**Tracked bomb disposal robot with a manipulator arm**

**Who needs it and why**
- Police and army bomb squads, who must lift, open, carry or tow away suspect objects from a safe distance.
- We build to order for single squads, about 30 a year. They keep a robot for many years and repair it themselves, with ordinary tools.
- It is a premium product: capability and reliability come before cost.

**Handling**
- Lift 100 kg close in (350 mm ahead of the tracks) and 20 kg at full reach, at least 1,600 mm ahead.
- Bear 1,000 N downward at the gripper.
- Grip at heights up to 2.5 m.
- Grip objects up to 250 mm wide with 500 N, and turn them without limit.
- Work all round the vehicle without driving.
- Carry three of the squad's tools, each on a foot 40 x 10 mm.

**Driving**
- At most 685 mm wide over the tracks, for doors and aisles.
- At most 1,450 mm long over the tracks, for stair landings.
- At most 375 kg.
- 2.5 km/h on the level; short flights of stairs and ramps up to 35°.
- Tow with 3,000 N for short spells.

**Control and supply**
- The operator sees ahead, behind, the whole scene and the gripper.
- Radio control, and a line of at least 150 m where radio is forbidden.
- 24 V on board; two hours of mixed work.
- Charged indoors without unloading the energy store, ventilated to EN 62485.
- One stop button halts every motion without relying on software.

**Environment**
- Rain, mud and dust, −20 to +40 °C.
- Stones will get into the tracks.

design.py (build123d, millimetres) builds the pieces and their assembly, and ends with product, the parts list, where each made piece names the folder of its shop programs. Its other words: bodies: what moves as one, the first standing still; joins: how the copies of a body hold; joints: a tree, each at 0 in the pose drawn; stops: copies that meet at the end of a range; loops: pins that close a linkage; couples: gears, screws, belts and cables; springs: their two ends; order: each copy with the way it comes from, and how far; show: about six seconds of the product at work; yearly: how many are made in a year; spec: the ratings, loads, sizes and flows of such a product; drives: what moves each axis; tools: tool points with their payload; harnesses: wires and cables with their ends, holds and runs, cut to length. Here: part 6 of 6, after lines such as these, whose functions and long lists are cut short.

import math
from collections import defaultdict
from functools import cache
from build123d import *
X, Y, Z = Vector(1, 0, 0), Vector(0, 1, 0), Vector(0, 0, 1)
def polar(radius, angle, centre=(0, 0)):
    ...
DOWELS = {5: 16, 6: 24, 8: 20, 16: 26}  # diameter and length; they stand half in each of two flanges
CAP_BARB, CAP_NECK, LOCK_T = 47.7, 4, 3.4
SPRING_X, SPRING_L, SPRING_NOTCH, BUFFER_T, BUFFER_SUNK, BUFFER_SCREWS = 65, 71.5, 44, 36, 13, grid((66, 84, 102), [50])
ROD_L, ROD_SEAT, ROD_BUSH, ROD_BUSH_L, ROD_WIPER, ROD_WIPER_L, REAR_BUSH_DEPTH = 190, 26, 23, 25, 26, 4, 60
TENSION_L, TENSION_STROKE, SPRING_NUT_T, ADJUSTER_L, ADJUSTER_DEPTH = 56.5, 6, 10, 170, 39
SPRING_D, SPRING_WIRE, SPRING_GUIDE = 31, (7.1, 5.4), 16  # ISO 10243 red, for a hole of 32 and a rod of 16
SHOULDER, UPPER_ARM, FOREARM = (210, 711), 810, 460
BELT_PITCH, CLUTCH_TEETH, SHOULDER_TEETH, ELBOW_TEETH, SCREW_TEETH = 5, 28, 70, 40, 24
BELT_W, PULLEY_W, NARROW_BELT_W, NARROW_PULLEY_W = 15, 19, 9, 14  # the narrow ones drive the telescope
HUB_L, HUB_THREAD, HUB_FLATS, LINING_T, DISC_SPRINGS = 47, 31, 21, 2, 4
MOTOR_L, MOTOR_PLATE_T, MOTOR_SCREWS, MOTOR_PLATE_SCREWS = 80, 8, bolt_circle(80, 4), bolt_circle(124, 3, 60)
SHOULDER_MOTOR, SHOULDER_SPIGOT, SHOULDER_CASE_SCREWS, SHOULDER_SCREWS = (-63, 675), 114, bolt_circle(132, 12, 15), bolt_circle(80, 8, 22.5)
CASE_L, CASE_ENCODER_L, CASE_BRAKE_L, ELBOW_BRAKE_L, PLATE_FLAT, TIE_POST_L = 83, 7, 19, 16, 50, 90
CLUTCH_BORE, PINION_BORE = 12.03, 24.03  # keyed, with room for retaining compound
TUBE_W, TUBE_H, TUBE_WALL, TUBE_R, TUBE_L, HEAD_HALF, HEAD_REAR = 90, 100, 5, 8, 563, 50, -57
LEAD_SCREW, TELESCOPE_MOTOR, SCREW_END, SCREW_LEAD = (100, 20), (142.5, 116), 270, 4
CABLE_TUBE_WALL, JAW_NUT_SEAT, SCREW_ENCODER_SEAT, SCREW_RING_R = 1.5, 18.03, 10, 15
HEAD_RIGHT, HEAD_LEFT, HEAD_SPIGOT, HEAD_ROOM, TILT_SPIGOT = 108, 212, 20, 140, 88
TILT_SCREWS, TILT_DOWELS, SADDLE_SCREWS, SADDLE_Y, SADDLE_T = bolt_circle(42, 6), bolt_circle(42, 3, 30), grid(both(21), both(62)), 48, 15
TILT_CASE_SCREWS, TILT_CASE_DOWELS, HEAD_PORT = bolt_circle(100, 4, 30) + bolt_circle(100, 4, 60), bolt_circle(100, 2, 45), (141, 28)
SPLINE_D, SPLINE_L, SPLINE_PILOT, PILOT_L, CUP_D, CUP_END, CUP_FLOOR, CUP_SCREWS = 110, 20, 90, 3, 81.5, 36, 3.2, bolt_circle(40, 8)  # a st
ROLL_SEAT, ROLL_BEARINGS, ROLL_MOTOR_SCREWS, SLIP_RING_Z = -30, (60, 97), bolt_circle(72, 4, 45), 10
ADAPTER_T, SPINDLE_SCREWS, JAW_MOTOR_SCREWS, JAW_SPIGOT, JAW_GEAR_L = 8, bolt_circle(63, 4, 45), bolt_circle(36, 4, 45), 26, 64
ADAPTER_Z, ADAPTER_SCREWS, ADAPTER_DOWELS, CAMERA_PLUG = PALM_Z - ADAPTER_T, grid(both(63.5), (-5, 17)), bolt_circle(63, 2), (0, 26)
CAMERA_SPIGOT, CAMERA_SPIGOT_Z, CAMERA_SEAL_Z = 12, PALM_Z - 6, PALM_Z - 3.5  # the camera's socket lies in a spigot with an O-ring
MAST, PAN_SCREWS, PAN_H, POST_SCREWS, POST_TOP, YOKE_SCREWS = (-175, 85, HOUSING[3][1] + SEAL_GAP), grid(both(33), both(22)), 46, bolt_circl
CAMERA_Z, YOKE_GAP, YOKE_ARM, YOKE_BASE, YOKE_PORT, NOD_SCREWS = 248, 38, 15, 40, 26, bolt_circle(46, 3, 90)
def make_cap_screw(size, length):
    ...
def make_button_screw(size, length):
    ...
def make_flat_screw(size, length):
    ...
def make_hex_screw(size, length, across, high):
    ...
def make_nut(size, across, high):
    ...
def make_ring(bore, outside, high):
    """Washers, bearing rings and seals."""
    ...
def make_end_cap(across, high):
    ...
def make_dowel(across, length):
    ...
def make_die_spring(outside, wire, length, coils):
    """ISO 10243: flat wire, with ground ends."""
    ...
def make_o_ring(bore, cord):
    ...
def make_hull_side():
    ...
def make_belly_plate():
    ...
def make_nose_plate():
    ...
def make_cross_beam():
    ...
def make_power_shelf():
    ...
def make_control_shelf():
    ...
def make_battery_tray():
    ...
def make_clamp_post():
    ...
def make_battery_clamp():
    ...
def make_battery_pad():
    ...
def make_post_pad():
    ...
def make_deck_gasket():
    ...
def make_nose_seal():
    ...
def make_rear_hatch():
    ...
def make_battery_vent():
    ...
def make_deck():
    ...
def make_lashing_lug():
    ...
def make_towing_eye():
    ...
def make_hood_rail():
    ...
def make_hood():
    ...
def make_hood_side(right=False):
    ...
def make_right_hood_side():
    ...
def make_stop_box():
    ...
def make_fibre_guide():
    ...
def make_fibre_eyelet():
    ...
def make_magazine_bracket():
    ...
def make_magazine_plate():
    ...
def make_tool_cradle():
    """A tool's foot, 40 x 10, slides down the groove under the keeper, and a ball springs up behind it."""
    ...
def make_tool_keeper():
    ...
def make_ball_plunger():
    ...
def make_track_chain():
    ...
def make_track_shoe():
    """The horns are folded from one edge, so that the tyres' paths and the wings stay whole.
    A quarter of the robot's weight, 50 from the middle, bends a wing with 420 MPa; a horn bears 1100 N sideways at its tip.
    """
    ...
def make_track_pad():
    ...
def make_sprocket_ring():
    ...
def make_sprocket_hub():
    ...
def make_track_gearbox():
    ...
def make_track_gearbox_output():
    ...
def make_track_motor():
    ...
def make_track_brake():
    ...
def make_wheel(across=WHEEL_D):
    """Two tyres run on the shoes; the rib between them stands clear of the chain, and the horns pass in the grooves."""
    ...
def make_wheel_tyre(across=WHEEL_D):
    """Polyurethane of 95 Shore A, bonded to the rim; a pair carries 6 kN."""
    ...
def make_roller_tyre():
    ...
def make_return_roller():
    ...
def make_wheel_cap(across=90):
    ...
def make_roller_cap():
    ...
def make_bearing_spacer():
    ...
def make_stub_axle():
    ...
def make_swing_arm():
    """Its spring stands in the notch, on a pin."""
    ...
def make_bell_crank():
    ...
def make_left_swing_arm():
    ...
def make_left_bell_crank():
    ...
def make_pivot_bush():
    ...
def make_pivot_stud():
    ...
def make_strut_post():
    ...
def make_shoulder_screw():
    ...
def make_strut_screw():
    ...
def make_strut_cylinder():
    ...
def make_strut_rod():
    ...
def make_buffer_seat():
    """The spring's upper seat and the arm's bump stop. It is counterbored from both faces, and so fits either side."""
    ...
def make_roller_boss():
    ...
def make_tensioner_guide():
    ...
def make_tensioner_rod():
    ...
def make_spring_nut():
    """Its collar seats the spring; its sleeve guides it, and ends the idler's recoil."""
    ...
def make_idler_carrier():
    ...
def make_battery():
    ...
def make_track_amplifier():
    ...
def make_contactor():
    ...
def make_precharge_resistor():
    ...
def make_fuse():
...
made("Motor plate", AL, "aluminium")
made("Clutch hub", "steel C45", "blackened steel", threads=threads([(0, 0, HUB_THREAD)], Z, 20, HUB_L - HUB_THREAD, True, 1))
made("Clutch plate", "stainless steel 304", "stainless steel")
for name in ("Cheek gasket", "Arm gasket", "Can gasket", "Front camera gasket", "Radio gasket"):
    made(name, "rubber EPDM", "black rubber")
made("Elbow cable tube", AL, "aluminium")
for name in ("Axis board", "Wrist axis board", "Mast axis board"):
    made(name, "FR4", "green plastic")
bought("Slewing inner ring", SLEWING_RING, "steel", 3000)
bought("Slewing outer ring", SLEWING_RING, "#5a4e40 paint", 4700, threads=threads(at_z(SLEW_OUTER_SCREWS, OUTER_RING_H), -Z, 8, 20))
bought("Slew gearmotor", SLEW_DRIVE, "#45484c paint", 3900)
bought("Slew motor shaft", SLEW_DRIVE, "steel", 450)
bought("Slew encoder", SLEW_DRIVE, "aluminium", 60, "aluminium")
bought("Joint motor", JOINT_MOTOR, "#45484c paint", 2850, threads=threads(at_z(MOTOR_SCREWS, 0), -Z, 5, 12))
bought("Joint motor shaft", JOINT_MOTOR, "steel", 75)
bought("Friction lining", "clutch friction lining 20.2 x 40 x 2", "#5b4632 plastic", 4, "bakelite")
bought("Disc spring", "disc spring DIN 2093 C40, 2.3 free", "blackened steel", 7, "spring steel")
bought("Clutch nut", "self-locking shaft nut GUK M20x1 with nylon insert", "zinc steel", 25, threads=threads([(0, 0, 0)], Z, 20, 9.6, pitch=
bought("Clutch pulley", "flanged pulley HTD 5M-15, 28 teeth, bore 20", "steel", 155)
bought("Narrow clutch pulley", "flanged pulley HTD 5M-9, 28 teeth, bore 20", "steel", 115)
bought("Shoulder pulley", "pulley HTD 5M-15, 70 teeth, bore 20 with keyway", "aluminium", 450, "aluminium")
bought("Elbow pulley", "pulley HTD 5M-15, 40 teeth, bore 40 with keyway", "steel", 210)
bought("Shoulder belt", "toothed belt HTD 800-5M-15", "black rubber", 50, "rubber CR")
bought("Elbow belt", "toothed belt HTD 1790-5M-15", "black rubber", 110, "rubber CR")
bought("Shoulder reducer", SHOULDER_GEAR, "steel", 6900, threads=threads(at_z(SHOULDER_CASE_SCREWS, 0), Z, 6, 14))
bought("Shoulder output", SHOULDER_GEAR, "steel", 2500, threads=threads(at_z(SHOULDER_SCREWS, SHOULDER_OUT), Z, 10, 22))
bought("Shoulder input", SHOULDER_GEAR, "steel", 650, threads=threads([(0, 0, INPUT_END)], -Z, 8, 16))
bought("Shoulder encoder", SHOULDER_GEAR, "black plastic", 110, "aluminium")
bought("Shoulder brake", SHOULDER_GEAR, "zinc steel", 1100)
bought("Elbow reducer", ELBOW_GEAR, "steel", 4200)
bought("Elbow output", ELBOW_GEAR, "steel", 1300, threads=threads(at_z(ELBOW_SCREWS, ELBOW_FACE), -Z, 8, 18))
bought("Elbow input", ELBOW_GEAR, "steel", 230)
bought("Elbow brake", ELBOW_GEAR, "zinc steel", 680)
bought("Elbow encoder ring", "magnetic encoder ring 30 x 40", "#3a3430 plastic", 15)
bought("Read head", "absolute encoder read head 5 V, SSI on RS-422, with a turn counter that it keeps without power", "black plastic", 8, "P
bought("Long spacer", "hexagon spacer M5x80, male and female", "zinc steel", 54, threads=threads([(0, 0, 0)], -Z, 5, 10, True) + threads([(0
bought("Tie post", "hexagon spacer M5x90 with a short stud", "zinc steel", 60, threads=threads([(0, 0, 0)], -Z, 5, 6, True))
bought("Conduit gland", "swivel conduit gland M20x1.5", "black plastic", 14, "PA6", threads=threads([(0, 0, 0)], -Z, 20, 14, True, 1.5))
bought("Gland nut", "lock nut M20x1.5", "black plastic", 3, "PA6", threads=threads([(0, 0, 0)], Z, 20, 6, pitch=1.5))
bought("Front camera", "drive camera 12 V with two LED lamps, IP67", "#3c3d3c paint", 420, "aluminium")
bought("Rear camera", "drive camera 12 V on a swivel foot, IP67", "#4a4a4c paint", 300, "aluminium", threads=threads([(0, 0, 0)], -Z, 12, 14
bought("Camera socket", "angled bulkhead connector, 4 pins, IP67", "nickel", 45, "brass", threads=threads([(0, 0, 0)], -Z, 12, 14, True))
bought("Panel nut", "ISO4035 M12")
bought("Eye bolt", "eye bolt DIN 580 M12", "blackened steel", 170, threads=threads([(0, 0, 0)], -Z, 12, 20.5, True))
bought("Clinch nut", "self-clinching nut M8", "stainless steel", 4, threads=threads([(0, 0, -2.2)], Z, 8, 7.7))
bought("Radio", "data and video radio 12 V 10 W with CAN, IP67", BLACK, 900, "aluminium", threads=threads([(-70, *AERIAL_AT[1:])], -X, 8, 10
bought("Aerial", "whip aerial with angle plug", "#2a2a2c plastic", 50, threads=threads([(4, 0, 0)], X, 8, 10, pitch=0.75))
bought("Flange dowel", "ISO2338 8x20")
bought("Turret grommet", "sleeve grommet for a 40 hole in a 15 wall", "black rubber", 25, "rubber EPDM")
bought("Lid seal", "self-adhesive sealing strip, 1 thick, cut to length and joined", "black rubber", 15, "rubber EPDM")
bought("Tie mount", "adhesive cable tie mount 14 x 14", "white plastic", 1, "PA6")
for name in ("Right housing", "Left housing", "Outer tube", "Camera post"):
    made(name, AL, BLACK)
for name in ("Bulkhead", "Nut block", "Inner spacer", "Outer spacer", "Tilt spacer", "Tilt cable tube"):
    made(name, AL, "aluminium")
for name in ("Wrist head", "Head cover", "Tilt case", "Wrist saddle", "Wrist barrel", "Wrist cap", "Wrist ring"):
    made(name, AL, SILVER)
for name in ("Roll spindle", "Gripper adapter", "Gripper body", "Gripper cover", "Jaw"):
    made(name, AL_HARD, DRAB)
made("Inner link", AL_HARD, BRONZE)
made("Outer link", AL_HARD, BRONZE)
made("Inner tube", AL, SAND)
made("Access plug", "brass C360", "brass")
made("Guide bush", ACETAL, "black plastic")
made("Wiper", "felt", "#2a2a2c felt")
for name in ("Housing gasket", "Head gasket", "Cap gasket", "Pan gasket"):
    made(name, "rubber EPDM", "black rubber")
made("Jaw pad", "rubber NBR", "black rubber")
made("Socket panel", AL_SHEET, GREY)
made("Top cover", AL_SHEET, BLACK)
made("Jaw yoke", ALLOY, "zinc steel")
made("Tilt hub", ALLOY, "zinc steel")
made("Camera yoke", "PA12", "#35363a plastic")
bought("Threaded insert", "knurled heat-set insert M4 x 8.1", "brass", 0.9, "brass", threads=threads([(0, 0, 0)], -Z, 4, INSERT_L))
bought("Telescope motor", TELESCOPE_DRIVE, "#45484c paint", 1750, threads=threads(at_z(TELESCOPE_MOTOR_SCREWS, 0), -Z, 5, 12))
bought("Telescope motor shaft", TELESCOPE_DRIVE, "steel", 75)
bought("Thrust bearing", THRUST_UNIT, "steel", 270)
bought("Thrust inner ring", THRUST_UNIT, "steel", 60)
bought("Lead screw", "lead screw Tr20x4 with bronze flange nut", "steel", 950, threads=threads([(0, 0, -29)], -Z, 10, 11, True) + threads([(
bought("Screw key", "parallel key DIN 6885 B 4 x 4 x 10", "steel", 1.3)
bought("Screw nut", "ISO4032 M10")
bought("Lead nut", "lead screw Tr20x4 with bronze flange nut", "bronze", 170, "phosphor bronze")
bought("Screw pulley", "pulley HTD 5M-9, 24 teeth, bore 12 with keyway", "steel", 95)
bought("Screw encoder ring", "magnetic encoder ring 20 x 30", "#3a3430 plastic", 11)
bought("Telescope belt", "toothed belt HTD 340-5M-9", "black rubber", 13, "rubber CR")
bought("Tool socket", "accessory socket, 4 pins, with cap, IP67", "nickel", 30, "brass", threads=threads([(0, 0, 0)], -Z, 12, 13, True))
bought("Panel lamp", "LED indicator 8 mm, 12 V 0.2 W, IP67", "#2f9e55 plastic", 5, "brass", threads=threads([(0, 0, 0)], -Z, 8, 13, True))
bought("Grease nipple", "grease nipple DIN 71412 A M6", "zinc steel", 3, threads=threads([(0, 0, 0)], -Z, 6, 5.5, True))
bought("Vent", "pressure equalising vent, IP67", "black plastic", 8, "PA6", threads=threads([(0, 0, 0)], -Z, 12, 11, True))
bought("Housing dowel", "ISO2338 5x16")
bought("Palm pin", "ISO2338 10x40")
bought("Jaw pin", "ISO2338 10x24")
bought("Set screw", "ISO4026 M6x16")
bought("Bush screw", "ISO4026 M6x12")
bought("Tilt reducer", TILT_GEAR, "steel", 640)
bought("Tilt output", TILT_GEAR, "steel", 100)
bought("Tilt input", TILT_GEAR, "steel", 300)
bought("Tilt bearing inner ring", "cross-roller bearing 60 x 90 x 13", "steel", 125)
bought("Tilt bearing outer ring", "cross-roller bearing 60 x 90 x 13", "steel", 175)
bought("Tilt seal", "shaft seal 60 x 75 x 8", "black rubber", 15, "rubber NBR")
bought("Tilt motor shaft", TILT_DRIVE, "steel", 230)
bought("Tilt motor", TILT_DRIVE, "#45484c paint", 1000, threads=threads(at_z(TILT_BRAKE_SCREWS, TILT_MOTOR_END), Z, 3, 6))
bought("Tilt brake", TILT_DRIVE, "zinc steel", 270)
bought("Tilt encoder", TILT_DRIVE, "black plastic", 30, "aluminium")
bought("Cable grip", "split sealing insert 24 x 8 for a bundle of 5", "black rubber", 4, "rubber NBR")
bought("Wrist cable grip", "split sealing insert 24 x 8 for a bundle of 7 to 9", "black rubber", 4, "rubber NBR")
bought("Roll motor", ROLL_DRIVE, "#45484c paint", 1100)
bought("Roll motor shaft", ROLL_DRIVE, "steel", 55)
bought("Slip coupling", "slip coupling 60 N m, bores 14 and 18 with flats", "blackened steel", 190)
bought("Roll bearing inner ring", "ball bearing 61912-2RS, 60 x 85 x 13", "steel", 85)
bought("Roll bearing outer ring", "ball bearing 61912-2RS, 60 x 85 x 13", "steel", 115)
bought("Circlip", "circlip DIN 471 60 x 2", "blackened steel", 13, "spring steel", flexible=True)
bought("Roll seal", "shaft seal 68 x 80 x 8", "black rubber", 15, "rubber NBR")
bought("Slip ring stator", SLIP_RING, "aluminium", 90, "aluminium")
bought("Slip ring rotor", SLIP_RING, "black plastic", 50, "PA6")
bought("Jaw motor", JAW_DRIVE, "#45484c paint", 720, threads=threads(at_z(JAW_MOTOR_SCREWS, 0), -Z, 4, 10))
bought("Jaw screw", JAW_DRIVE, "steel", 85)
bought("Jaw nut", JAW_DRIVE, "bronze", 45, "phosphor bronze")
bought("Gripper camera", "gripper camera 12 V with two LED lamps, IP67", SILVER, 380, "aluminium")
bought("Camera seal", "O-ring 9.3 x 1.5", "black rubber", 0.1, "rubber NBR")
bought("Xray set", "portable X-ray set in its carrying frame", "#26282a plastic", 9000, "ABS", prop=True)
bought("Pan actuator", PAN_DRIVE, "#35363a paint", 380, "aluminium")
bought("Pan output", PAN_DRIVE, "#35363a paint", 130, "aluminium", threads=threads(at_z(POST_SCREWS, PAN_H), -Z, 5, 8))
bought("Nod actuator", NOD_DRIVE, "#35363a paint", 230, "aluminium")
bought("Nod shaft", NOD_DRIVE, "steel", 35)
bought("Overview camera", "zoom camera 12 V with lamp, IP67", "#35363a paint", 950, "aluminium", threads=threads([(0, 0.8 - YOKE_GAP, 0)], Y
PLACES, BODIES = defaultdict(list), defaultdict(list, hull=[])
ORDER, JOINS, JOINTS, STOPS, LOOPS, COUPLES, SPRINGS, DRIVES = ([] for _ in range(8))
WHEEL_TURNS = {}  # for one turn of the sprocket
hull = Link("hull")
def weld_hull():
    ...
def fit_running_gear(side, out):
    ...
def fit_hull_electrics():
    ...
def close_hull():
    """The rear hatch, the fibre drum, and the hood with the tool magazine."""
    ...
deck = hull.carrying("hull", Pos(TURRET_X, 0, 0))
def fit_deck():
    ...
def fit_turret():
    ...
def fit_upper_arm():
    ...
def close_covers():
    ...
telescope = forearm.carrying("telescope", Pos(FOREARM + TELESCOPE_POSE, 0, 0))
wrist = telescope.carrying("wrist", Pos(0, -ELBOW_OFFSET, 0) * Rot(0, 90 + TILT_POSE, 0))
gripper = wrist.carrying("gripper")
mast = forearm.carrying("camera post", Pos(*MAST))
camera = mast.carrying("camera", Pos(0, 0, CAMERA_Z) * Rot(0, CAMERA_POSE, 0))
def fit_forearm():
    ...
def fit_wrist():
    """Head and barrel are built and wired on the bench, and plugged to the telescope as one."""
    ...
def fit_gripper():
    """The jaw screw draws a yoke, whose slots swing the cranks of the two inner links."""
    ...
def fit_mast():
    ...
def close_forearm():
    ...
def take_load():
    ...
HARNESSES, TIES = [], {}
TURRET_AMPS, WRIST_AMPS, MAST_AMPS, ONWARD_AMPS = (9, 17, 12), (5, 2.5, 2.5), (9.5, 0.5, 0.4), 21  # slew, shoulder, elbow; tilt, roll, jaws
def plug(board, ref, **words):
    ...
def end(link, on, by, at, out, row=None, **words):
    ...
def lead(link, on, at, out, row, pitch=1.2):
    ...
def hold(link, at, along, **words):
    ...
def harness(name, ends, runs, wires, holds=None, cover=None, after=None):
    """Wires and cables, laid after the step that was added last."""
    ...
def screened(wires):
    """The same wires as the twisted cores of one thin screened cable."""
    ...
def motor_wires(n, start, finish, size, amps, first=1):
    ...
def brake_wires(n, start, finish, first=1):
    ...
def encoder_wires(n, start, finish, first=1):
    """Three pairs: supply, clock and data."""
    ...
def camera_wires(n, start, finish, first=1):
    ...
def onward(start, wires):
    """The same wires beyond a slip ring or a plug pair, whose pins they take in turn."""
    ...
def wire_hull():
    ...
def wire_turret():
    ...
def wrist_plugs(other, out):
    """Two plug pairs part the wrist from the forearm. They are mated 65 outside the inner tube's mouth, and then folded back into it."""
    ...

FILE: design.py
def wire_head(after):
    """The leads of the wrist's drives and slip ring twist in the tilt axis, and get their housings behind the head."""
    s, w = telescope.point, wrist.point
    holds = {"port": hold(telescope, (HEAD_REAR - HEAD_SPIGOT + 4, *HEAD_PORT), X, by="Wrist cable grip-2"), "barrel": hold(wrist, (0, SADDLE_Y + 4, 0), Y, by="Wrist cable grip-1")}
    ends = {"tilt": end(telescope, "Tilt motor-1", "Micro-Fit 2x5", (-27, HEAD_RIGHT - TILT_MOTOR_END, -27), Y, X - Z), "roll": end(wrist, "Roll motor-1", "solder", (0, 20, ROLL_SEAT - 90), Y + Z, X, pitch=2),
            "ring": lead(wrist, "Slip ring stator-1", (30, 0, SLIP_RING_Z), Y * 2 - Z, X, 0.4), **wrist_plugs("Wrist", -X)}
    runs = [{"via": ["power", 205, s((-203, 126, 0)), s((-160, 141, 24)), "port"], "cover": "braid"}, {"via": ["signals", 220, s((-208, 126, -8)), s((-160, 141, 24)), "port"], "cover": "braid"},
            ["port", 120, s((-44, 152, 26)), s((-36, 180, 0)), "tilt"],
            ["port", 280, s((-44, 152, 26)), s((-34, 180, 22)), s((-16, 198, 10)), s((0, 172, 0)), s((0, 45, 0)), "barrel", 135, w((0, 34, -14)), w((0, 35, -60)), w((0, 36, -100)), "roll"], ["barrel", 70, w((14, 28, -2)), "ring"]]
    power = motor_wires(1, "", "tilt", "AWG20", WRIST_AMPS[0]) + brake_wires(1, "", "tilt", 3) + motor_wires(2, "", "roll", "AWG22", WRIST_AMPS[1]) + brake_wires(2, "", "roll", 3)
    power += motor_wires(3, "", "ring", "AWG22", WRIST_AMPS[2])
    signals = onward("signals", encoder_wires(1, "", "tilt", 5) + encoder_wires(2, "", "ring", 13) + encoder_wires(3, "", "ring", 3) + camera_wires(1, "", "ring", 9))
    harness("Head", ends, runs, onward("power", power) + [screened(signals[k : k + 6])[0] for k in range(0, len(signals), 6)], holds, after=after)


def wire_gripper(after):
    """The slip ring's own leads are drawn through the spindle's shoulder as it goes on, and get their housings outside the bore.

    The jaw drive is plugged there, and winds its leads round the motor as it is lowered in.
    """
    top = SLIP_RING_Z + 24

    def round_motor(radius, *steps):
        return [gripper.point((*polar(radius, angle), z)) for angle, z in steps]

    socket = end(gripper, "Jaw motor-1", "Micro-Fit 2x4", (*polar(17, 225), ADAPTER_Z - JAW_GEAR_L), -Z, X - Y, fitted_in_place=True)
    harness("Jaws", {"ring": lead(gripper, "Slip ring rotor-1", (0, -21.5, top), Z, X, 0.5), "motor": socket},
            [["ring", 130, *round_motor(18, (-80, 50), (-30, 53), (30, 53), (90, 54), (150, 55), (205, 58)), "motor"]],
            onward("ring", motor_wires(3, "", "motor", "AWG22", WRIST_AMPS[2]) + encoder_wires(3, "", "motor", 3)), cover="twisted", after=after)
    socket = end(gripper, "Gripper camera-1", "JST GH 4", (0, CAMERA_PLUG[1] - 1, CAMERA_SPIGOT_Z), -Z, X, fitted_in_place=True)
    harness("Gripper", {"ring": lead(gripper, "Slip ring rotor-1", (0, 21.5, top), Z, X, 0.8), "camera": socket},
            [["ring", 150, *round_motor(23, (85, 54), (40, 70), (5, 88), (40, 108), (85, 124)), "camera"]], onward("ring", camera_wires(1, "", "camera")), cover="twisted", after=after)


def wire_mast():
    board, m, outside = "Mast axis board-1", mast.point, YOKE_GAP + YOKE_ARM
    ends = {name: plug(board, ref, fitted_in_place=True) for name, ref in (("pan", "J4"), ("nod", "J5"), ("camera", "J6"), ("pan sense", "J11"), ("nod sense", "J12"))}
    wires = motor_wires(2, "pan", "unit", "AWG26", MAST_AMPS[1]) + encoder_wires(2, "pan sense", "unit", 3) + motor_wires(3, "nod", "unit", "AWG26", MAST_AMPS[2], 9)
    wires += encoder_wires(3, "nod sense", "unit", 11) + camera_wires(1, "camera", "unit", 17)
    runs = [["pan", 110, m((25, 20, -42)), m((0, 8, -38)), "unit"], ["nod", 80, m((8, 20, -36)), m((-2, 8, -34)), "unit"], ["camera", 170, m((40, 15, -85)), m((0, 10, -50)), "unit"],
            ["pan sense", 110, m((28, 22, -30)), m((4, 16, -34)), "unit"], ["nod sense", 35, "unit"]]
    harness("Mast", {**ends, "unit": lead(mast, "Pan actuator-1", (0, 0, 0), -Z, X, 0.8)}, runs, wires, cover="twisted")
    ends = {"ring": lead(mast, "Pan output-1", (0, 0, PAN_H), Z, X, 1), "nod": end(mast, "Nod actuator-1", "M8 8", (0, outside + 16, CAMERA_Z - 28), -Z, fitted_in_place=True),
            "camera": end(camera, "Overview camera-1", "M5 4", (0, 0, -25), -Z, fitted_in_place=True)}
    harness("Camera head", ends, [{"via": ["ring", 200, m((0, 0, POST_TOP + 10)), m((0, 20, POST_TOP + YOKE_PORT)), m((0, outside, POST_TOP + YOKE_PORT)), "nod"], "cover": "sleeve"},
                                  {"via": ["ring", 220, m((0, 0, POST_TOP + YOKE_BASE)), "camera"], "cover": "sleeve"}],
            onward("ring", motor_wires(3, "", "nod", "AWG26", MAST_AMPS[2]) + encoder_wires(3, "", "nod", 3) + camera_wires(1, "", "camera")))


weld_hull()
fit_running_gear("right", -Y)
fit_running_gear("left", Y)
fit_hull_electrics()
wire_hull()
fit_deck()
close_hull()
fit_turret()
wire_turret()
fit_upper_arm()
fit_forearm()
fit_wrist()
fit_gripper()
fit_mast()
wire_mast()
close_forearm()
close_covers()
take_load()


def copies(name, piece):
    return [place * piece for place in PLACES[name]]


if __name__ == "__main__":
    assembly = Compound(children=[
        *copies("Belly plate", make_belly_plate()),  # Belly plate
        *copies("Battery tray", make_battery_tray()),  # Battery tray
        *copies("Clamp post", make_clamp_post()),  # Clamp post
        *copies("Hull side", make_hull_side()),  # Hull side
        *copies("Power shelf", make_power_shelf()),  # Power shelf
        *copies("Control shelf", make_control_shelf()),  # Control shelf
        *copies("Track gearbox", make_track_gearbox()),  # Track gearbox
        *copies("Track motor", make_track_motor()),  # Track motor
        *copies("Track brake", make_track_brake()),  # Track brake
        *copies("Track gearbox output", make_track_gearbox_output()),  # Track gearbox output
        *copies("Tensioner guide", make_tensioner_guide()),  # Tensioner guide
        *copies("Rod bush", make_ring(20, ROD_BUSH, ROD_BUSH_L)),  # Rod bush
        *copies("Rod wiper", make_ring(19.6, ROD_WIPER, ROD_WIPER_L)),  # Rod wiper
        *copies("Rod cap", make_end_cap(ROD_WIPER, ROD_WIPER_L)),  # Rod cap
        *copies("Idler carrier", make_idler_carrier()),  # Idler carrier
        *copies("Tensioner rod", make_tensioner_rod()),  # Tensioner rod
        *copies("Tension spring", make_die_spring(SPRING_D, SPRING_WIRE, TENSION_L, 7.5)),  # Tension spring
        *copies("Spring nut", make_spring_nut()),  # Spring nut
        *copies("Adjusting screw", make_hex_screw(10, ADJUSTER_L, 16, 6.4)),  # Adjusting screw
        *copies("Adjuster lock nut", make_nut(10, 16, 5)),  # Adjuster lock nut
        *copies("Axle washer", make_ring(8.4, 24, 2)),  # Axle washer

        *copies("Buffer seat", make_buffer_seat()),  # Buffer seat
        *copies("Wheel spring", make_die_spring(SPRING_D, SPRING_WIRE, SPRING_L, 9)),  # Wheel spring
        *copies("Spring pin", make_dowel(16, DOWELS[16])),  # Spring pin
        *copies("Swing arm", make_swing_arm()),  # Swing arm
        *copies("Left swing arm", make_left_swing_arm()),  # Left swing arm
        *copies("Pivot bush", make_pivot_bush()),  # Pivot bush
        *copies("Pivot seal", make_o_ring(42, 2.5)),  # Pivot seal
        *copies("Pivot stud", make_pivot_stud()),  # Pivot stud
        *copies("Pivot nut", make_nut(16, 24, 14.8)),  # Pivot nut
        *copies("Bell crank", make_bell_crank()),  # Bell crank
        *copies("Left bell crank", make_left_bell_crank()),  # Left bell crank
        *copies("Strut post", make_strut_post()),  # Strut post
        *copies("Strut cylinder", make_strut_cylinder()),  # Strut cylinder
        *copies("Strut rod", make_strut_rod()),  # Strut rod
        *copies("Shoulder screw", make_shoulder_screw()),  # Shoulder screw
        *copies("Strut screw", make_strut_screw()),  # Strut screw
        *copies("Roller boss", make_roller_boss()),  # Roller boss
        *copies("Lock washer", make_ring(15.2, 30.7, LOCK_T)),  # Lock washer
        *copies("Stub axle", make_stub_axle()),  # Stub axle
        *copies("Wheel", make_wheel()),  # Wheel
        *copies("Wheel tyre", make_wheel_tyre()),  # Wheel tyre
        *copies("Wheel bearing outer ring", make_ring(29.2, 47, 14)),  # Wheel bearing outer ring
        *copies("Wheel bearing inner ring", make_ring(20, 28.6, 14)),  # Wheel bearing inner ring
        *copies("Bearing spacer", make_bearing_spacer()),  # Bearing spacer
        *copies("Wheel cap", make_wheel_cap()),  # Wheel cap
        *copies("Return roller", make_return_roller()),  # Return roller
        *copies("Roller tyre", make_roller_tyre()),  # Roller tyre
        *copies("Roller cap", make_roller_cap()),  # Roller cap
        *copies("Sprocket hub", make_sprocket_hub()),  # Sprocket hub
        *copies("Sprocket ring", make_sprocket_ring()),  # Sprocket ring
        *copies("Track chain", make_track_chain()),  # Track chain
        *copies("Track shoe", make_track_shoe()),  # Track shoe
        *copies("Track pad", make_track_pad()),  # Track pad
        *copies("Track amplifier", make_track_amplifier()),  # Track amplifier
        *copies("Contactor", make_contactor()),  # Contactor
        *copies("Precharge resistor", make_precharge_resistor()),  # Precharge resistor
        *copies("Isolator", make_isolator()),  # Isolator
        *copies("Charge socket", make_charge_socket()),  # Charge socket
        *copies("Board post", make_board_post()),  # Board post
        *copies("Main board", make_main_board()),  # Main board
        *copies("Battery pad", make_battery_pad()),  # Battery pad
        *copies("Post pad", make_post_pad()),  # Post pad
        *copies("Battery", make_battery()),  # Battery
        *copies("Battery clamp", make_battery_clamp()),  # Battery clamp
        *copies("Main fuse", make_fuse()),  # Main fuse
        *copies("Arm fuse", make_fuse()),  # Arm fuse
        *copies("Control fuse", make_fuse()),  # Control fuse
        *copies("Charge fuse", make_fuse()),  # Charge fuse
        *copies("Cross beam", make_cross_beam()),  # Cross beam
        *copies("Deck gasket", make_deck_gasket()),  # Deck gasket
        *copies("Nose seal", make_nose_seal()),  # Nose seal
        *copies("Tie mount", make_tie_mount()),  # Tie mount
        *copies("Tie post", make_long_spacer(TIE_POST_L, 6)),  # Tie post
        *copies("Deck", make_deck()),  # Deck
        *copies("Lashing lug", make_lashing_lug()),  # Lashing lug
        *copies("Flange dowel", make_dowel(8, DOWELS[8])),  # Flange dowel
        *copies("Long dowel", make_dowel(6, DOWELS[6])),  # Long dowel
        *copies("Slewing inner ring", make_slewing_inner_ring()),  # Slewing inner ring
        *copies("Slewing outer ring", make_slewing_outer_ring()),  # Slewing outer ring
        *copies("Rear hatch", make_rear_hatch()),  # Rear hatch
        *copies("Hood rail", make_hood_rail()),  # Hood rail
        *copies("Towing eye", make_towing_eye()),  # Towing eye
        *copies("Fibre drum", make_fibre_drum()),  # Fibre drum
        *copies("Vent", make_vent()),  # Vent
        *copies("Battery vent", make_battery_vent()),  # Battery vent
        *copies("Vent nut", make_nut(40, 46, 7)),  # Vent nut
        *copies("Cable grip", make_cable_grip(5)),  # Cable grip
        *copies("Hood", make_hood()),  # Hood
        *copies("Hood side", make_hood_side()),  # Hood side
        *copies("Right hood side", make_right_hood_side()),  # Right hood side
        *copies("Stop box", make_stop_box()),  # Stop box
        *copies("Fibre guide", make_fibre_guide()),  # Fibre guide
        *copies("Fibre eyelet", make_fibre_eyelet()),  # Fibre eyelet
        *copies("Magazine bracket", make_magazine_bracket()),  # Magazine bracket
        *copies("Magazine plate", make_magazine_plate()),  # Magazine plate
        *copies("Tool cradle", make_tool_cradle()),  # Tool cradle
        *copies("Ball plunger", make_ball_plunger()),  # Ball plunger
        *copies("Tool keeper", make_tool_keeper()),  # Tool keeper
        *copies("Stop button", make_stop_button()),  # Stop button
        *copies("Stop button nut", make_nut(22, 27, 6)),  # Stop button nut
        *copies("Turret floor", make_turret_floor()),  # Turret floor
        *copies("Cheek plate", make_cheek_plate()),  # Cheek plate
        *copies("Cheek front", make_cheek_front()),  # Cheek front
        *copies("Cheek wall", make_cheek_wall()),  # Cheek wall
        *copies("Cheek rim", make_cheek_rim()),  # Cheek rim
        *copies("Turret front", make_turret_front()),  # Turret front
        *copies("Turret back", make_turret_back()),  # Turret back
        *copies("Roof rib", make_roof_rib()),  # Roof rib
        *copies("Roof gusset", make_roof_gusset()),  # Roof gusset
        *copies("Lid ledge", make_lid_ledge()),  # Lid ledge
        *copies("Rear box", make_rear_box()),  # Rear box
        *copies("Rear box side", make_rear_box_side()),  # Rear box side
        *copies("Conduit riser", make_conduit_riser()),  # Conduit riser
        *copies("Riser side", make_riser_side()),  # Riser side
        *copies("Slew gearmotor", make_slew_gearmotor()),  # Slew gearmotor
        *copies("Slew motor shaft", make_slew_motor_shaft()),  # Slew motor shaft
        *copies("Slew encoder", make_dowel(36, 16)),  # Slew encoder
        *copies("Slew pinion", make_slew_pinion()),  # Slew pinion
        *copies("Turret grommet", make_turret_grommet()),  # Turret grommet
        *copies("Shoulder reducer", make_shoulder_reducer()),  # Shoulder reducer
        *copies("Shoulder output", make_shoulder_output()),  # Shoulder output
        *copies("Shoulder input", make_shoulder_input()),  # Shoulder input
        *copies("Shoulder encoder", make_ring(44, 110, CASE_ENCODER_L)),  # Shoulder encoder
        *copies("Shoulder brake", make_ring(26.1, 105, CASE_BRAKE_L)),  # Shoulder brake
        *copies("Shoulder pulley", make_pulley(SHOULDER_TEETH, PULLEY_W, 20.03, 6)),  # Shoulder pulley
        *copies("Long spacer", make_long_spacer(MOTOR_L, 10)),  # Long spacer
        *copies("Joint motor", make_joint_motor()),  # Joint motor
        *copies("Joint motor shaft", make_joint_motor_shaft()),  # Joint motor shaft
        *copies("Motor plate", make_motor_plate()),  # Motor plate
        *copies("Clutch hub", make_clutch_hub()),  # Clutch hub
        *copies("Friction lining", make_ring(20.2, 40, LINING_T)),  # Friction lining
        *copies("Clutch pulley", make_pulley(CLUTCH_TEETH, PULLEY_W, 20.05, flanged=True)),  # Clutch pulley
        *copies("Clutch plate", make_clutch_plate()),  # Clutch plate
        *copies("Disc spring", make_disc_spring()),  # Disc spring
        *copies("Clutch nut", make_clutch_nut()),  # Clutch nut
        *copies("Shoulder belt", make_belt(math.dist(SHOULDER_MOTOR, SHOULDER), SHOULDER_TEETH, BELT_W)),  # Shoulder belt
        *copies("Axis board", make_axis_board()),  # Axis board
        *copies("Mast axis board", make_axis_board()),  # Mast axis board
        *copies("Wrist axis board", make_axis_board()),  # Wrist axis board
        *copies("Front camera", make_front_camera()),  # Front camera
        *copies("Radio", make_radio()),  # Radio
        *copies("Radio gasket", make_radio_gasket()),  # Radio gasket
        *copies("Front camera gasket", make_front_camera_gasket()),  # Front camera gasket
        *copies("Aerial", make_aerial()),  # Aerial
        *copies("Rear camera", make_rear_camera()),  # Rear camera
        *copies("Camera socket", make_camera_socket()),  # Camera socket
        *copies("Panel nut", make_nut(12, 18, 6)),  # Panel nut
        *copies("Eye bolt", make_eye_bolt()),  # Eye bolt
        *copies("Conduit gland", make_conduit_gland()),  # Conduit gland
        *copies("Gland nut", make_nut(20, 26, 6)),  # Gland nut
        *copies("Upper arm", make_upper_arm()),  # Upper arm
        *copies("Elbow reducer", make_elbow_reducer()),  # Elbow reducer
        *copies("Elbow output", make_elbow_output()),  # Elbow output
        *copies("Elbow input", make_elbow_input()),  # Elbow input
        *copies("Elbow brake", make_ring(40.1, 98, ELBOW_BRAKE_L)),  # Elbow brake
        *copies("Elbow pulley", make_pulley(ELBOW_TEETH, BELT_W + 2, 40.03, 4)),  # Elbow pulley
        *copies("Elbow belt", make_belt(UPPER_ARM, ELBOW_TEETH, BELT_W)),  # Elbow belt
        *copies("Elbow cable tube", make_elbow_cable_tube()),  # Elbow cable tube
        *copies("Elbow encoder ring", make_ring(30.15, 40, 5)),  # Elbow encoder ring
        *copies("Read head", make_read_head()),  # Read head
        *copies("Cable cleat", make_cable_cleat()),  # Cable cleat
        *copies("Right housing", make_right_housing()),  # Right housing
        *copies("Socket panel", make_socket_panel()),  # Socket panel
        *copies("Tool socket", make_tool_socket()),  # Tool socket
        *copies("Panel lamp", make_panel_lamp()),  # Panel lamp
        *copies("Top cover", make_top_cover()),  # Top cover
        *copies("Inner tube", make_inner_tube()),  # Inner tube
        *copies("Access plug", make_access_plug()),  # Access plug
        *copies("Nut block", make_nut_block()),  # Nut block
        *copies("Lead screw", make_lead_screw()),  # Lead screw
        *copies("Lead nut", make_lead_nut()),  # Lead nut
        *copies("Thrust bearing", make_thrust_bearing()),  # Thrust bearing
        *copies("Thrust inner ring", make_thrust_inner_ring()),  # Thrust inner ring
        *copies("Bulkhead", make_bulkhead()),  # Bulkhead
        *copies("Screw encoder ring", make_ring(20.1, 2 * SCREW_RING_R, 5)),  # Screw encoder ring
        *copies("Screw key", make_screw_key()),  # Screw key
        *copies("Screw pulley", make_pulley(SCREW_TEETH, NARROW_PULLEY_W, CLUTCH_BORE, 4)),  # Screw pulley
        *copies("Screw nut", make_nut(10, 16, 8.4)),  # Screw nut
        *copies("Telescope motor", make_telescope_motor()),  # Telescope motor
        *copies("Telescope motor shaft", make_joint_motor_shaft()),  # Telescope motor shaft
        *copies("Narrow clutch pulley", make_pulley(CLUTCH_TEETH, NARROW_PULLEY_W, 20.05, flanged=True)),  # Narrow clutch pulley
        *copies("Telescope belt", make_belt(math.dist(TELESCOPE_MOTOR, LEAD_SCREW), SCREW_TEETH, NARROW_BELT_W)),  # Telescope belt
        *copies("Guide bush", make_guide_bush()),  # Guide bush
        *copies("Bush screw", make_set_screw(12)),  # Bush screw
        *copies("Housing dowel", make_dowel(5, DOWELS[5])),  # Housing dowel
        *copies("Outer tube", make_outer_tube()),  # Outer tube
        *copies("Grease nipple", make_grease_nipple()),  # Grease nipple
        *copies("Wiper", make_wiper()),  # Wiper
        *copies("Wrist head", make_wrist_head()),  # Wrist head
        *copies("Tilt motor", make_tilt_motor()),  # Tilt motor
        *copies("Tilt reducer", make_tilt_reducer()),  # Tilt reducer
        *copies("Tilt output", make_tilt_output()),  # Tilt output
        *copies("Tilt input", make_tilt_input()),  # Tilt input
        *copies("Tilt brake", make_tilt_brake()),  # Tilt brake
        *copies("Tilt encoder", make_tilt_encoder()),  # Tilt encoder
        *copies("Tilt motor shaft", make_tilt_motor_shaft()),  # Tilt motor shaft
        *copies("Tilt hub", make_tilt_hub()),  # Tilt hub
        *copies("Tilt bearing outer ring", make_ring(74.2, SPLINE_PILOT, TILT_BEARING_L)),  # Tilt bearing outer ring
        *copies("Tilt bearing inner ring", make_ring(60, 74, TILT_BEARING_L)),  # Tilt bearing inner ring
        *copies("Tilt cable tube", make_tilt_cable_tube()),  # Tilt cable tube
        *copies("Tilt case", make_tilt_case()),  # Tilt case
        *copies("Tilt spacer", make_tilt_spacer()),  # Tilt spacer
        *copies("Tilt seal", make_ring(59.8, 75, 8)),  # Tilt seal
        *copies("Wrist saddle", make_wrist_saddle()),  # Wrist saddle
        *copies("Wrist cable grip", make_cable_grip(7.5)),  # Wrist cable grip
        *copies("Wrist barrel", make_wrist_barrel()),  # Wrist barrel
        *copies("Roll motor", make_roll_motor()),  # Roll motor
        *copies("Roll motor shaft", make_roll_motor_shaft()),  # Roll motor shaft
        *copies("Slip coupling", make_slip_coupling()),  # Slip coupling
        *copies("Roll spindle", make_roll_spindle()),  # Roll spindle
        *copies("Wrist ring", make_wrist_ring()),  # Wrist ring
        *copies("Roll seal", make_ring(68, 80, 8)),  # Roll seal
        *copies("Roll bearing outer ring", make_ring(69.2, 85, 13)),  # Roll bearing outer ring
        *copies("Roll bearing inner ring", make_ring(60, 69, 13)),  # Roll bearing inner ring
        *copies("Inner spacer", make_inner_spacer()),  # Inner spacer
        *copies("Outer spacer", make_outer_spacer()),  # Outer spacer
        *copies("Circlip", make_circlip()),  # Circlip
        *copies("Slip ring stator", make_slip_ring_stator()),  # Slip ring stator
        *copies("Slip ring rotor", make_slip_ring_rotor()),  # Slip ring rotor
        *copies("Set screw", make_set_screw()),  # Set screw
        *copies("Gripper adapter", make_gripper_adapter()),  # Gripper adapter
        *copies("Gripper body", make_gripper_body()),  # Gripper body
        *copies("Jaw yoke", make_jaw_yoke()),  # Jaw yoke
        *copies("Jaw nut", make_jaw_nut()),  # Jaw nut
        *copies("Jaw motor", make_jaw_motor()),  # Jaw motor
        *copies("Jaw screw", make_jaw_screw()),  # Jaw screw
        *copies("Palm pin", make_dowel(10, 40)),  # Palm pin
        *copies("Inner link", make_inner_link()),  # Inner link
        *copies("Outer link", make_outer_link()),  # Outer link
        *copies("Jaw", make_jaw()),  # Jaw
        *copies("Jaw pad", make_jaw_pad()),  # Jaw pad
        *copies("Jaw pin", make_dowel(10, 24)),  # Jaw pin
        *copies("Gripper cover", make_gripper_cover()),  # Gripper cover
        *copies("Gripper camera", make_gripper_camera()),  # Gripper camera
        *copies("Camera seal", make_o_ring(9.3, 1.5)),  # Camera seal
        *copies("Pan gasket", make_pan_gasket()),  # Pan gasket
        *copies("Pan actuator", make_pan_actuator()),  # Pan actuator
        *copies("Pan output", make_pan_output()),  # Pan output
        *copies("Camera post", make_camera_post()),  # Camera post
        *copies("Camera yoke", make_camera_yoke()),  # Camera yoke
        *copies("Threaded insert", make_threaded_insert()),  # Threaded insert
        *copies("Overview camera", make_overview_camera()),  # Overview camera
        *copies("Nod actuator", make_nod_actuator()),  # Nod actuator
        *copies("Nod shaft", make_nod_shaft()),  # Nod shaft
        *copies("Cap gasket", make_cap_gasket()),  # Cap gasket
        *copies("Wrist cap", make_wrist_cap()),  # Wrist cap
        *copies("Head gasket", make_head_gasket()),  # Head gasket
        *copies("Head cover", make_head_cover()),  # Head cover
        *copies("Housing gasket", make_housing_gasket()),  # Housing gasket
        *copies("Left housing", make_left_housing()),  # Left housing
        *copies("Can gasket", make_can_gasket()),  # Can gasket
        *copies("Motor can", make_motor_can()),  # Motor can
        *copies("Arm gasket", make_arm_gasket()),  # Arm gasket
        *copies("Arm cover", make_arm_cover()),  # Arm cover
        *copies("Lid seal", make_lid_seal()),  # Lid seal
        *copies("Turret lid", make_turret_lid()),  # Turret lid
        *copies("Cheek gasket", make_cheek_gasket()),  # Cheek gasket
        *copies("Cheek cover", make_cheek_cover()),  # Cheek cover
        *copies("Clinch nut", make_clinch_nut()),  # Clinch nut

        *copies("Nose plate", make_nose_plate()),  # Nose plate
        *copies("Xray set", make_xray_set()),  # Xray set
        *copies("Button screw M4x8", make_button_screw(4, 8)),  # Button screw M4x8
        *copies("Button screw M4x12", make_button_screw(4, 12)),  # Button screw M4x12
        *copies("Button screw M5x12", make_button_screw(5, 12)),  # Button screw M5x12
        *copies("Button screw M5x16", make_button_screw(5, 16)),  # Button screw M5x16
        *copies("Button screw M6x8", make_button_screw(6, 8)),  # Button screw M6x8
        *copies("Button screw M6x16", make_button_screw(6, 16)),  # Button screw M6x16
        *copies("Button screw M6x25", make_button_screw(6, 25)),  # Button screw M6x25
        *copies("Button screw M8x10", make_button_screw(8, 10)),  # Button screw M8x10
        *copies("Button screw M8x16", make_button_screw(8, 16)),  # Button screw M8x16
        *copies("Cap screw M3x6", make_cap_screw(3, 6)),  # Cap screw M3x6
        *copies("Cap screw M3x8", make_cap_screw(3, 8)),  # Cap screw M3x8
        *copies("Cap screw M3x10", make_cap_screw(3, 10)),  # Cap screw M3x10
        *copies("Cap screw M3x20", make_cap_screw(3, 20)),  # Cap screw M3x20
        *copies("Cap screw M4x12", make_cap_screw(4, 12)),  # Cap screw M4x12
        *copies("Cap screw M4x16", make_cap_screw(4, 16)),  # Cap screw M4x16
        *copies("Cap screw M4x25", make_cap_screw(4, 25)),  # Cap screw M4x25
        *copies("Cap screw M5x10", make_cap_screw(5, 10)),  # Cap screw M5x10
        *copies("Cap screw M5x12", make_cap_screw(5, 12)),  # Cap screw M5x12
        *copies("Cap screw M5x16", make_cap_screw(5, 16)),  # Cap screw M5x16
        *copies("Cap screw M5x20", make_cap_screw(5, 20)),  # Cap screw M5x20
        *copies("Cap screw M5x25", make_cap_screw(5, 25)),  # Cap screw M5x25
        *copies("Cap screw M5x40", make_cap_screw(5, 40)),  # Cap screw M5x40
        *copies("Cap screw M5x60", make_cap_screw(5, 60)),  # Cap screw M5x60
        *copies("Cap screw M5x70", make_cap_screw(5, 70)),  # Cap screw M5x70
        *copies("Cap screw M6x12", make_cap_screw(6, 12)),  # Cap screw M6x12
        *copies("Cap screw M6x16", make_cap_screw(6, 16)),  # Cap screw M6x16
        *copies("Cap screw M6x20", make_cap_screw(6, 20)),  # Cap screw M6x20
        *copies("Cap screw M6x25", make_cap_screw(6, 25)),  # Cap screw M6x25
        *copies("Cap screw M6x35", make_cap_screw(6, 35)),  # Cap screw M6x35
        *copies("Cap screw M8x16", make_cap_screw(8, 16)),  # Cap screw M8x16
        *copies("Cap screw M8x25", make_cap_screw(8, 25)),  # Cap screw M8x25
        *copies("Cap screw M8x30", make_cap_screw(8, 30)),  # Cap screw M8x30
        *copies("Cap screw M8x35", make_cap_screw(8, 35)),  # Cap screw M8x35
        *copies("Cap screw M8x40", make_cap_screw(8, 40)),  # Cap screw M8x40
        *copies("Cap screw M8x45", make_cap_screw(8, 45)),  # Cap screw M8x45
        *copies("Cap screw M8x80", make_cap_screw(8, 80)),  # Cap screw M8x80
        *copies("Cap screw M10x25", make_cap_screw(10, 25)),  # Cap screw M10x25
        *copies("Cap screw M10x30", make_cap_screw(10, 30)),  # Cap screw M10x30
        *copies("Flat screw M4x10", make_flat_screw(4, 10)),  # Flat screw M4x10
        *copies("Flat screw M4x16", make_flat_screw(4, 16)),  # Flat screw M4x16
        *copies("Flat screw M5x16", make_flat_screw(5, 16)),  # Flat screw M5x16
        *copies("Flat screw M6x14", make_flat_screw(6, 14)),  # Flat screw M6x14
        *copies("Flat screw M6x16", make_flat_screw(6, 16)),  # Flat screw M6x16
        *copies("Flat screw M6x20", make_flat_screw(6, 20)),  # Flat screw M6x20
        *copies("Flat screw M8x30", make_flat_screw(8, 30)),  # Flat screw M8x30
    ])

product = {
    "name": "TEODor tracked bomb disposal robot",
    "yearly": 30,
    "pieces": PIECES,
    "bodies": dict(BODIES),
    "joins": JOINS,
    "joints": JOINTS,
    "stops": STOPS,
    "loops": LOOPS,
    "couples": COUPLES,
    "springs": SPRINGS,
    "drives": DRIVES,
    "order": ORDER,
    "harnesses": HARNESSES,
    "spec": {
        "grams": 375000,
        "size": [None, 685, None],
        "volts": 24,
        "loads": [{"on": "Gripper body-1", "newtons": 1000, "way": [0, 0, -1]}, {"on": "Towing eye-1", "newtons": 3000, "way": [-1, 0, 0]}],
    },
    "tools": [{"on": "Gripper body-1", "at": gripper.point((0, 0, 440)), "payload_kg": 20}],  # at full reach; 100 kg close in
    "show": [
        {"move": {**{wheel: round(180 * turns) for wheel, turns in WHEEL_TURNS.items()}, "camera pan": 30}, "seconds": 1.2},
        {"move": {"turret": 50, "shoulder": -20, "elbow": -15, "wrist tilt": 25, "camera pan": 0}, "seconds": 1.5},
        {"move": {"turret": -25, "shoulder": 22, "elbow": -9, "telescope": 280, "wrist tilt": -16, "wrist roll": 90, "camera tilt": 15}, "seconds": 2},
        {"move": {"jaws": 19}, "seconds": 0.8},
    ],
}
